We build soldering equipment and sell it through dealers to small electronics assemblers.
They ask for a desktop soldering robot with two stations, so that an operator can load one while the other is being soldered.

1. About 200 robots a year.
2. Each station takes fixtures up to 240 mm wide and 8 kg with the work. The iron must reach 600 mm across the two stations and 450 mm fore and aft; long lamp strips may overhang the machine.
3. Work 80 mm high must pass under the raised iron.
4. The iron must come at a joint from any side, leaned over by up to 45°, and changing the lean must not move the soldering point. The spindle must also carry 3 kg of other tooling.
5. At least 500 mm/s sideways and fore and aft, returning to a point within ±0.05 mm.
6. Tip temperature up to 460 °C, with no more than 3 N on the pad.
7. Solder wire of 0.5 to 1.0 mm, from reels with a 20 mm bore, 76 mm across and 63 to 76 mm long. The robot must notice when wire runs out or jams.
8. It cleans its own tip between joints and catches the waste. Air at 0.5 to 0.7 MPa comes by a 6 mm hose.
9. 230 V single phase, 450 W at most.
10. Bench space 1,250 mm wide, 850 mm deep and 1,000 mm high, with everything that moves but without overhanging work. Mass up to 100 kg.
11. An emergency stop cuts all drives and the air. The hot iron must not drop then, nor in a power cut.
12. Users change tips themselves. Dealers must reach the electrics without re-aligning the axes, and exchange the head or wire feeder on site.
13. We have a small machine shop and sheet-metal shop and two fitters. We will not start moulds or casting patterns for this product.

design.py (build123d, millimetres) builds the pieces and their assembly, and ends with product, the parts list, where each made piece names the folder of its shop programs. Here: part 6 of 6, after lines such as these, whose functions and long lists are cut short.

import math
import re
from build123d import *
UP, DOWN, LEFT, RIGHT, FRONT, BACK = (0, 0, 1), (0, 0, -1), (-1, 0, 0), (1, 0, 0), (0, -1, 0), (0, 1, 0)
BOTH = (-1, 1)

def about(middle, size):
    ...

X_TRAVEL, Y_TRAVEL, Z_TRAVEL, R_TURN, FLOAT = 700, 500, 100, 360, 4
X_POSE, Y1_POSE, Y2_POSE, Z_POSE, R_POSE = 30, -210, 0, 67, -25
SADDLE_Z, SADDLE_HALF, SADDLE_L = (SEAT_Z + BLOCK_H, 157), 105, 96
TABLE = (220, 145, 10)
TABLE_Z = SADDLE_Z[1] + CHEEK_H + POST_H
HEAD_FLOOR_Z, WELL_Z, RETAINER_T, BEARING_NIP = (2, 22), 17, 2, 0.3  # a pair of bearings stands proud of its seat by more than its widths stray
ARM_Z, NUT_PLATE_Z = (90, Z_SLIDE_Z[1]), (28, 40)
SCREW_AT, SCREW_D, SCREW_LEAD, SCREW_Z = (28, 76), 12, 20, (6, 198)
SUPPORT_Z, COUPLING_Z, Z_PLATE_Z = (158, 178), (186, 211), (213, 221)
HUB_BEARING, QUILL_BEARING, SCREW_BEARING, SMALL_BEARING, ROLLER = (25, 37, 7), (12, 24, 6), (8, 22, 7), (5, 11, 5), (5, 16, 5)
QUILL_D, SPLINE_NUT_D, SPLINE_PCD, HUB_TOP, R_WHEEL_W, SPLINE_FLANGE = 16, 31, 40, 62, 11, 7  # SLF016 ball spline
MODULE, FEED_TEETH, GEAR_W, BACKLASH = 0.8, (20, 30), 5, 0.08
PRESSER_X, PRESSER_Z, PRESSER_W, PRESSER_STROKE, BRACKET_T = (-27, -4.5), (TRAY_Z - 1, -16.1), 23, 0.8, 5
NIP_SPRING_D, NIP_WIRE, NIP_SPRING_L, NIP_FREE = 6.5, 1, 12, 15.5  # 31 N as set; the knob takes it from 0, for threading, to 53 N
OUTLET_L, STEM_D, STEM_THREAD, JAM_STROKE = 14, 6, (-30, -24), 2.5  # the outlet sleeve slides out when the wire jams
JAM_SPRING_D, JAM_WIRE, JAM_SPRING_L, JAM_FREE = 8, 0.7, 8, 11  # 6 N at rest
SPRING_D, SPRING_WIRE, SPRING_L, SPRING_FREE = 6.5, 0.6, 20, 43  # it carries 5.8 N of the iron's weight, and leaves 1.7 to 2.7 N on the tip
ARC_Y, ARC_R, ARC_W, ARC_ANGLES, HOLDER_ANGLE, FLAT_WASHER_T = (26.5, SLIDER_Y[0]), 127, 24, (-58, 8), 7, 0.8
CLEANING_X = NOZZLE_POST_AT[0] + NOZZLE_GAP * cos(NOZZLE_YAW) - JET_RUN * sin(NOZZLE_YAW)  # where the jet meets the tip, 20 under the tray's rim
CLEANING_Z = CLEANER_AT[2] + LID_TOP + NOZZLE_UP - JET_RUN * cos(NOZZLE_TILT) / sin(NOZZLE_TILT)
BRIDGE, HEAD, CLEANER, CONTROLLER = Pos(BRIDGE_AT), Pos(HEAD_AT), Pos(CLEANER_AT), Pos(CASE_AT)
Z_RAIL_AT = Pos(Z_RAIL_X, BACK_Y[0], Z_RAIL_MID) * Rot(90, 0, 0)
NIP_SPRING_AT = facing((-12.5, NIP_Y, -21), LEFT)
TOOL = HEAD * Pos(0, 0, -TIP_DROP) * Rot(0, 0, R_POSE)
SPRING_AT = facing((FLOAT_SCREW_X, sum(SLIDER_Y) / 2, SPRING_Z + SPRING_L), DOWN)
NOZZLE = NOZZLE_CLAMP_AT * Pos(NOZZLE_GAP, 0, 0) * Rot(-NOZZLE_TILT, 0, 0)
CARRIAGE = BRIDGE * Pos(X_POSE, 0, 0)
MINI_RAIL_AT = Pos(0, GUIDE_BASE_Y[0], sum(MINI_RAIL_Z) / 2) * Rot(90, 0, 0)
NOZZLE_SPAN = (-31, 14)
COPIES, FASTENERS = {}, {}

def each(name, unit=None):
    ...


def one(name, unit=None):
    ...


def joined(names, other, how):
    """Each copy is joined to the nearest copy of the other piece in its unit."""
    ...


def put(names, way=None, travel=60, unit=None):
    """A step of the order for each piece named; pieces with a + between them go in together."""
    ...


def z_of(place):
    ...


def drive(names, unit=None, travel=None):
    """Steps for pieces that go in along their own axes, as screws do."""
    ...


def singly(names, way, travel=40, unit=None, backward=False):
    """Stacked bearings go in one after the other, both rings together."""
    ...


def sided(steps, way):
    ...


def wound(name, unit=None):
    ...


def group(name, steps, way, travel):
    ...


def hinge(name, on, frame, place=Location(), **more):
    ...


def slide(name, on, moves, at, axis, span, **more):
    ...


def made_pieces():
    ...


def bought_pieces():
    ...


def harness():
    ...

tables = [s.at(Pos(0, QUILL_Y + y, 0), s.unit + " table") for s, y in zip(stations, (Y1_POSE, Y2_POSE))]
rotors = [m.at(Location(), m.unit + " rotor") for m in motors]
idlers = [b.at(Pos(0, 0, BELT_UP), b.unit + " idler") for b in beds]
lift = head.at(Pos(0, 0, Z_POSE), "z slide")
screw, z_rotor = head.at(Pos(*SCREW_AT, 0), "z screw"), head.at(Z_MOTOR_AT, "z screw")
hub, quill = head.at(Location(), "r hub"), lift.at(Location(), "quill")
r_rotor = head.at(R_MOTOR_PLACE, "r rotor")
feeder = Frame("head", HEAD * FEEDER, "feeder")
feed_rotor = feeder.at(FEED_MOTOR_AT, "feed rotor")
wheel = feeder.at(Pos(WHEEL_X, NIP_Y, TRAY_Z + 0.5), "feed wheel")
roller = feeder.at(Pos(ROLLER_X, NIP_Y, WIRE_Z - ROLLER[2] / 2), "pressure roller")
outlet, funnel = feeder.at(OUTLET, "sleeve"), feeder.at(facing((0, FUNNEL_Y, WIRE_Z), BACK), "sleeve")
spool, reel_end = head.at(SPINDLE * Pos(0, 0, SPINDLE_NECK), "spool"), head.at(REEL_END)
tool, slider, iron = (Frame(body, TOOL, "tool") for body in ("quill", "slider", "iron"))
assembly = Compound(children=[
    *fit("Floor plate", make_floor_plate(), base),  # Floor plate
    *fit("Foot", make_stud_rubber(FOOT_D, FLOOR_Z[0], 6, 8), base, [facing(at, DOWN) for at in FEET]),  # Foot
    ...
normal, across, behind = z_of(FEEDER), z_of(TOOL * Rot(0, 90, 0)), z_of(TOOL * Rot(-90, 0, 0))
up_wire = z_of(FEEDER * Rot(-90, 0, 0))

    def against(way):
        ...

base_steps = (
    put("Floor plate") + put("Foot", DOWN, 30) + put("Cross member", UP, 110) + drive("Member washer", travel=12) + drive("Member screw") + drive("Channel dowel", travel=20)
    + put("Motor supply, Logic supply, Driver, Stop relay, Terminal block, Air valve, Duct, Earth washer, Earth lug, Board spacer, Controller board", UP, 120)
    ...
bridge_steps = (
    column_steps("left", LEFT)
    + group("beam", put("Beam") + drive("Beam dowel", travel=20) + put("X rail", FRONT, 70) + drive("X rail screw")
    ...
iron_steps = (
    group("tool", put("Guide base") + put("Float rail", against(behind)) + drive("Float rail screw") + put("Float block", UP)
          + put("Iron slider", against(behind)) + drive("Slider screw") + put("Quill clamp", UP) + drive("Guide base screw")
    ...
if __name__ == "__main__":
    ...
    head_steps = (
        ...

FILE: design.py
        group("head", put("Head back") + put("Z rail", FRONT) + drive("Z rail screw") + put("Z block", UP, 200)
              + group("floor", put("Head floor") + sided(drive("Buffer", "head", 12), UP) + singly("Hub inner ring + Hub outer ring", UP) + put("Hub retainer", UP) + drive("Hub retainer screw")
                      + group("hub", put("R hub") + drive("Home dog"), UP, 60) + put("Hub spacer, Hub lock nut", DOWN, 30) + put("R wheel, Spline nut", UP) + drive("Spline screw")
                      + put("R motor post", UP) + group("r motor", put("R motor plate") + put("R motor + R motor shaft", UP) + drive("R motor screw") + put("R pulley", DOWN)
                                                        + drive("R pulley screw"), UP, 60) + drive("R post screw") + wound("R belt"), DOWN, 160) + drive("Floor dowel", travel=25) + drive("Head floor screw")
              + drive("Switch spacer, Home switch", "head", 40) + drive("Home switch screw, Raised switch screw", "head")
              + group("slide", put("Z slide") + put("Quill arm", FRONT) + drive("Arm dowel", travel=25) + drive("Arm screw") + put("Nut plate", FRONT) + drive("Nut plate dowel", travel=25) + drive("Nut plate screw")
                      + put("Quill housing", UP) + singly("Quill inner ring + Quill outer ring", UP) + put("Quill retainer", UP) + drive("Quill retainer screw"), UP, 260) + drive("Z slide screw")
              + put("Quill", DOWN, 260) + put("Quill lock nut", UP, 30) + put("Ball screw + Ball nut", UP, 320) + drive("Ball nut screw")
              + put("Screw support", UP, 80) + drive("Support dowel", travel=25) + drive("Support screw") + singly("Screw inner ring + Screw outer ring", UP, 60) + put("Screw retainer", UP)
              + drive("Screw retainer screw") + put("Screw lock nut, Coupling", UP)
              + group("z plate", put("Z motor plate") + sided(drive("Buffer", "head", 12), DOWN), UP, 110) + drive("Z plate dowel", travel=25) + drive("Z plate screw")
              + put("Z motor + Z motor shaft, Z motor washer", UP, 110) + drive("Z motor screw", travel=100)
              + put("Spool arm", FRONT) + drive("Spool arm screw") + put("Cross bar", FRONT) + drive("Cross bar screw")
              + put("Chain shelf", BACK) + drive("Shelf screw") + put("Head socket + Head plug", BACK, 150) + drive("Head socket screw")
              + put("Head rear cover", BACK, 150) + drive("Rear cover screw") + iron_steps, FRONT, 200)
        + drive("Head screw", travel=170) + put("Cable chain", RIGHT, 60) + drive("Chain screw, Chain end screw")
        + group("head cover", put("Head cover") + put("Head top", UP) + drive("Grommet", "head", 10), FRONT, 200) + drive("Head cover screw") + put("Lead clip", RIGHT) + drive("Clip screw")
        + put("Spool spindle", LEFT) + put("Reel + Solder coil", LEFT, 100) + put("Drag washer, Drag cup, Drag spring", LEFT) + drive("Spool knob")
        + group("feeder", put("Feeder body") + drive("Wire pin", travel=25) + put("Feed motor + Feed motor shaft", against(normal)) + drive("Feed motor screw")
                + group("pinion", put("Feed pinion") + drive("Pinion screw"), normal, 40) + put("Wheel shim", normal, 30)
                + group("wheel", put("Feed wheel") + singly("Wheel inner ring + Wheel outer ring", normal, 20), normal, 40) + put("Shim", normal, 30, "feeder") + drive("Wheel screw")
                + group("presser", put("Pressure block") + drive("Nip spring, Spring pad", travel=20), normal, 40) + put("Roller inner ring + Roller outer ring", normal)
                + drive("Roller screw, Pressure block screw, Pressure knob")
                + group("cup", put("Sleeve cup") + drive("Sleeve spring", travel=15), normal, 30)
                + group("outlet", put("Outlet sleeve") + drive("Wire guide, Guide funnel", travel=60), against(up_wire), 80) + drive("Tube fitting, Inlet guide", travel=30)
                + drive("Wire switch + Wire switch lever, Feed key + Feed key cap", travel=30) + drive("Wire switch screw, Feed key screw") + put("Feeder lid", normal) + drive("Feeder lid screw")
                + group("feeder base", put("Feeder base") + drive("Feeder socket + Feeder plug, Feeder socket nut", travel=30), against(normal), 60)
                + drive("Feeder base screw") + put("Feeder bracket", against(up_wire)) + drive("Feeder screw"), LEFT, 150) + drive("Feeder foot screw"))
    controller_steps = (
        put("Case bracket", RIGHT) + drive("Case bracket screw")
        + group("case", put("Controller case") + put("Case grommet", RIGHT, 110)
                + drive("Bond screw", "controller") + drive("Bond washer, Bond lug, Bond nut", "controller", 110)
                + [{"put": each("Case bar")[:2], "from": list(FRONT), "travel": 160}] + drive("Case bar washer", travel=10) + drive("Case bar screw"), RIGHT, 60) + drive("Case screw", travel=110)
        + group("side", put("Controller side") + [{"put": each("Case bar")[2:], "from": list(LEFT), "travel": 20}] + drive("Case side screw")
                + drive("Bond screw, Bond washer, Bond lug, Bond nut", "side", 12) + put("Heater supply", LEFT) + put("Heater supply washer", RIGHT) + drive("Heater supply screw"), RIGHT, 60)
        + put("Controller face", FRONT)
        + group("case back", put("Controller back") + put("Fan", FRONT, unit="controller") + drive("Fan screw", "controller") + drive("Fan nut", "controller", 12), BACK, 60) + drive("Face washer", travel=10) + drive("Face screw")
        + put("Touch screen + Touch screen glass", FRONT) + put("Heater switch + Heater switch rocker", FRONT))

    bodies = {"frame": []}
    for copies in COPIES.values():
        for copy, frame in copies:
            if frame.body != "frame":
                bodies.setdefault(frame.body, []).append(copy)
    belt_axes = (("y1", "Y"), ("y2", "Y"), ("x", "X"))
    z_span, tilt_span = (-Z_POSE, Z_TRAVEL - Z_POSE), [ARC_ANGLES[0] + HOLDER_ANGLE, ARC_ANGLES[1] - HOLDER_ANGLE]

    product = {
        "name": "Twin-station benchtop soldering robot",
        "yearly": 200,
        "pieces": {**made_pieces(), **bought_pieces()},
        "bodies": bodies,
        "joins": (
            joined("Idler outer ring", "Idler", "glue") + joined("Wheel outer ring", "Feed wheel", "glue")  # retaining compound
            + joined("Outlet sleeve, Guide funnel", "Wire guide", "glue") + joined("Inlet guide", "Feeder body", "glue")
            # These rings are push fits (H7, j5) that retainers and lock nuts clamp against their shoulders
            + joined("Hub outer ring", "Head floor", "press") + joined("Quill outer ring", "Quill housing", "press") + joined("Screw outer ring", "Screw support", "press")
            + joined("Hub inner ring", "R hub", "press") + joined("Quill inner ring", "Quill", "press") + joined("Screw inner ring", "Ball screw", "press")
            + joined("Ball screw, Z motor shaft", "Coupling", "clamp") + [["Quill-1", "Quill clamp-1", "clamp"]] + joined("Iron body", "Iron holder", "clamp")
            + joined("Start button, Teach switch, Selector", "Fascia", "snap") + joined("Mains switch", "Socket strip", "snap") + joined("Mains inlet", "Rear panel", "snap")
            + joined("Touch screen, Heater switch", "Controller face", "snap") + joined("Case grommet", "Controller case", "snap") + joined("Stand grommet", "Stand plate", "snap")
            + [[grommet, sheet, "snap"] for grommet, sheet in zip(each("Grommet"), ("Deck-1", "Head cover-1", "Head cover-1"))]
            + joined("Floor dowel, Support dowel, Z plate dowel", "Head back", "press") + joined("Arm dowel, Nut plate dowel", "Z slide", "press")
            + joined("Channel dowel", "Cross member", "press") + joined("Spacer dowel", "Spacer", "press") + joined("Beam dowel", "Beam", "press")
            + joined("Mount dowel", "Head mount", "press") + joined("Arc dowel", "Iron slider", "press") + joined("Wire pin", "Feeder body", "press")
            + joined("Box nut, Box stud", "Cleaner box", "press") + joined("Baffle nut", "Cleaner baffle", "press") + joined("Lid nut", "Cleaner lid", "press")
            + joined("Head top", "Head cover", "weld")  # TIG, ground flush
            + joined("Hose union", "Air nozzle", "press")  # pushed in, and held by the union's collet
            + joined("Dross tray", "Cleaner box", "rests")),
        # The needle's rod and swivels, the air nozzle, the springs' screws and the belt tensioners are set once and clamped; they stand here as set
        "joints": [
            *[slide(t.unit, "frame", t.body, (t.place * Pos(0, 0, SADDLE_Z[0])).position, BACK, about(-y, Y_TRAVEL)) for t, y in zip(tables, (Y1_POSE, Y2_POSE))],
            slide("x", "frame", "head", CARRIAGE.position, RIGHT, about(-X_POSE, X_TRAVEL), flexes="Cable chain-1"),
            slide("z", "head", "z slide", (HEAD * Z_RAIL_AT).position, UP, z_span),
            hinge("r", "head", hub, Pos(0, 0, HEAD_FLOOR_Z[1] - HUB_BEARING[2]), range=[-R_TURN - R_POSE, R_TURN - R_POSE]),
            slide("spline", "r hub", "quill", (HEAD * Pos(0, 0, HUB_TOP)).position, UP, z_span),
            slide("float", "quill", "slider", (TOOL * MINI_RAIL_AT).position, UP, (0, FLOAT)),
            hinge("tilt", "slider", iron, Rot(-90, 0, 0), range=tilt_span, holds_by=["Holder washer-1", "Tilt arc-1"]),
            slide("jam", "head", "sleeve", outlet.place.position, z_of(outlet.place), (0, JAM_STROKE)),
            hinge("feed", "head", wheel),
            slide("nip", "head", "presser", (feeder.place * NIP_SPRING_AT).position, RIGHT, (-PRESSER_STROKE, PRESSER_STROKE), holds_by="load"),  # the wire holds it off its stop
            hinge(roller.body, "presser", roller),
            *[hinge(f.body, "frame", f) for f in rotors + idlers],
            hinge("z screw", "head", screw, Pos(0, 0, SUPPORT_Z[1] - SCREW_BEARING[2])),
            *[hinge(f.body, "head", f) for f in (r_rotor, feed_rotor, spool)],
        ],
        "loops": [{"between": ["z slide", "quill"], "at": list((lift.place * Pos(0, 0, ARM_Z[1] - QUILL_BEARING[2])).position), "axis": list(UP)}],
        # Where a dowel is tight in both pieces, these are screwed together in the jig, drilled and reamed as one, and stay a numbered set
        "tolerances": {"together": [["Head back", "Head floor"], ["Head back", "Screw support"], ["Head back", "Z motor plate"], ["Z slide", "Quill arm"], ["Z slide", "Nut plate"], ["Iron slider", "Tilt arc"]]},
        "stops": [{"joint": "float", "at": 0, "between": ["Stop screw-1", "Stop washer-1"]}, {"joint": "float", "at": FLOAT, "between": ["Iron slider-1", "Quill clamp-1"]},
                  *[{"joint": "tilt", "at": at, "between": [screw, "Tilt arc-1"]} for at, screw in zip(tilt_span, each("Holder screw"))],
                  *[{"joint": "jam", "at": at, "between": [piece, "Feeder body-1"]} for at, piece in ((0, "Outlet sleeve-1"), (JAM_STROKE, "Sleeve cup-1"))],
                  *[{"joint": "nip", "at": s * PRESSER_STROKE, "between": ["Pressure block-1", "Pressure block screw-1"]} for s in BOTH]],
        "springs": [{"copy": copy, "from": [moving, list(place.position)], "to": [fixed, list((place * Pos(0, 0, length)).position)]} for copy, moving, fixed, place, length in (
            ("Float spring-1", "slider", "quill", TOOL * SPRING_AT, SPRING_L),
            ("Nip spring-1", "presser", "head", feeder.place * NIP_SPRING_AT, NIP_SPRING_L),
            ("Sleeve spring-1", "sleeve", "head", outlet.place * Pos(0, 0, STEM_THREAD[1]), JAM_SPRING_L))],
        "bends": [["Wire switch lever-2", "Sleeve cup-1"]],
        "couples": [
            *[{"follows": u + " rotor", "drive": u, "between": [one(a + " belt post", u), one("Belt pulley", u)], "belt": one(a + " belt", u)} for u, a in belt_axes],
            *[{"follows": u + " idler", "drive": u + " rotor", "between": [one("Idler", u), one("Belt pulley", u)], "belt": one(a + " belt", u)} for u, a in belt_axes],
            {"follows": "z screw", "drive": "z", "ratio": -360 / SCREW_LEAD, "between": ["Ball screw-1", "Ball nut-1"], "unit": True},
            {"follows": "r rotor", "drive": "r", "between": ["R pulley-1", "R wheel-1"], "belt": "R belt-1"},
            {"follows": "feed rotor", "drive": "feed", "ratio": -FEED_TEETH[1] / FEED_TEETH[0], "between": ["Feed pinion-1", "Feed wheel-1"]},
        ],
        "drives": [  # rated: what the steppers give at full speed; peak: their holding torque
            *[{"joint": u, "by": [one("Axis motor", u), one("Axis motor shaft", u)], "rated": 100, "peak": 190, "speed": 600} for u, _ in belt_axes],
            {"joint": "z", "by": ["Z motor-1", "Z motor shaft-1"], "rated": 170, "peak": 330, "speed": 320, "brake": True},
            {"joint": "r", "by": ["R motor-1", "R motor shaft-1"], "rated": 1.0, "peak": 1.7, "speed": 720},
            {"joint": "feed", "by": ["Feed motor-1", "Feed motor shaft-1"], "rated": 0.35, "peak": 0.5, "speed": 320},
        ],
        "tools": [{"on": "Quill clamp-1", "at": list(TOOL.position), "payload_kg": 3},
                  *[{"on": one("Fixture plate", t.unit), "at": list((t.place * Pos(0, 0, TABLE_Z + TABLE[2])).position), "payload_kg": 8} for t in tables]],
        "carries": [{"on": [plate], "newtons": 80} for plate in each("Fixture plate")],
        # Mains, 100-240 V, 450 W: inlet (6.3 A fuse, filter) -> two-pole rocker -> terminal block -> three supplies.
        # Earth: inlet -> two linked lugs on the floor plate -> studs on rear panel, fascia and strip; controller case, its side and the iron through their leads. Under each lug a toothed washer bites the panel.
        # Toothed washers and bare threads carry it on: floor plate -> shells and cross member -> columns, and Y channels -> deck; controller case -> its bars -> face and back.
        # 36 V, 9.7 A: motor supply -> stop relay (two delayed 10 A contacts) -> drivers 1 to 6 (4.2 A) -> motors Y1, Y2, X, Z (2.8 A), R (1.7 A) and feed (1.3 A), four cores each.
        # 24 V, 2.2 A: logic supply -> board (5 V and 3.3 V made there) -> relay coil 0.1 A, two fans 0.1 A, start lamps; through the relay's undelayed contact, Z brake 0.2 A and air valve 0.1 A.
        # 48 V, 4.2 A: heater supply -> heater switch -> temperature controller -> its fan, and a five-core lead (heater, thermocouple, earth) to the iron's 5 A plug.
        # The stop button's two contacts open the relay's coil: the brake and the valve fall at once, the signal contact has the board brake the motors, and 0.5 s later the 36 V is cut. The motors run open loop, without encoders.
        # Board inputs, a lead each: home Y1, Y2, X, Z and R, wire fault (run-out and jam switches in series), hand feed, start 1 and 2, teach, selector; ports: pendant, USB, serial, heater link.
        # The head comes off at a 24-way plug, the feeder at an eight-pin one, and the bridge's leads at the board's and the drivers' plugs.
        # R has one home switch for its two turns: the board keeps the turn through a power cut or a stop, and homes back the way it came.
        # Air, 5 to 7 bar: inlet -> 6 mm hose -> valve -> 4 mm hose -> union -> nozzle.
        "cables": harness(),
        # The harness is pulled before the covers go on
        "order": base_steps + bridge_steps + head_steps + controller_steps,
        "show": [
            {"move": {"z": 30}, "seconds": 0.3},
            {"move": {"x": X_TRAVEL / 2 - X_POSE}, "seconds": 0.7},
            {"move": {"x": 240, "y2": 40, "r": 90}, "seconds": 0.4},
            {"move": {"z": -60}, "seconds": 0.4},
            {"move": {"feed": 120, "spool": 30, "y1": 160}, "seconds": 0.6},
            {"move": {"z": 30, "feed": 100}, "seconds": 0.4},
            {"move": {"x": -270, "y2": -240, "r": -90}, "seconds": 1.2},
            {"move": {"z": -60}, "seconds": 0.4},
            {"move": {"y1": 260, "feed": 400, "spool": 100}, "seconds": 0.9},
            {"move": {"z": 30}, "seconds": 0.3},
            {"move": {"x": round(CLEANING_X - X_POSE), "y1": 0, "y2": 0, "r": -90 - R_POSE}, "seconds": 0.9},
            {"move": {"z": round(CLEANING_Z - TOOL.position.Z)}, "seconds": 0.4},
            {"move": {"z": 0}, "seconds": 0.2},
            {"move": {"x": 0, "r": 0}, "seconds": 0.3},
        ],
        "spec": {"grams": 85000, "size": [None, 725, 875], "volts": 230, "watts": 450, "hot": {"Soldering tip-1": 460},
                 "flows": [{"of": "air", "bar": 6, "bore": 2.8, **{end: list((CLEANER * NOZZLE * Pos(0, 0, z)).position) for end, z in (("in", NOZZLE_SPAN[1] + 10), ("out", NOZZLE_SPAN[0] + 4))}}]},
    }
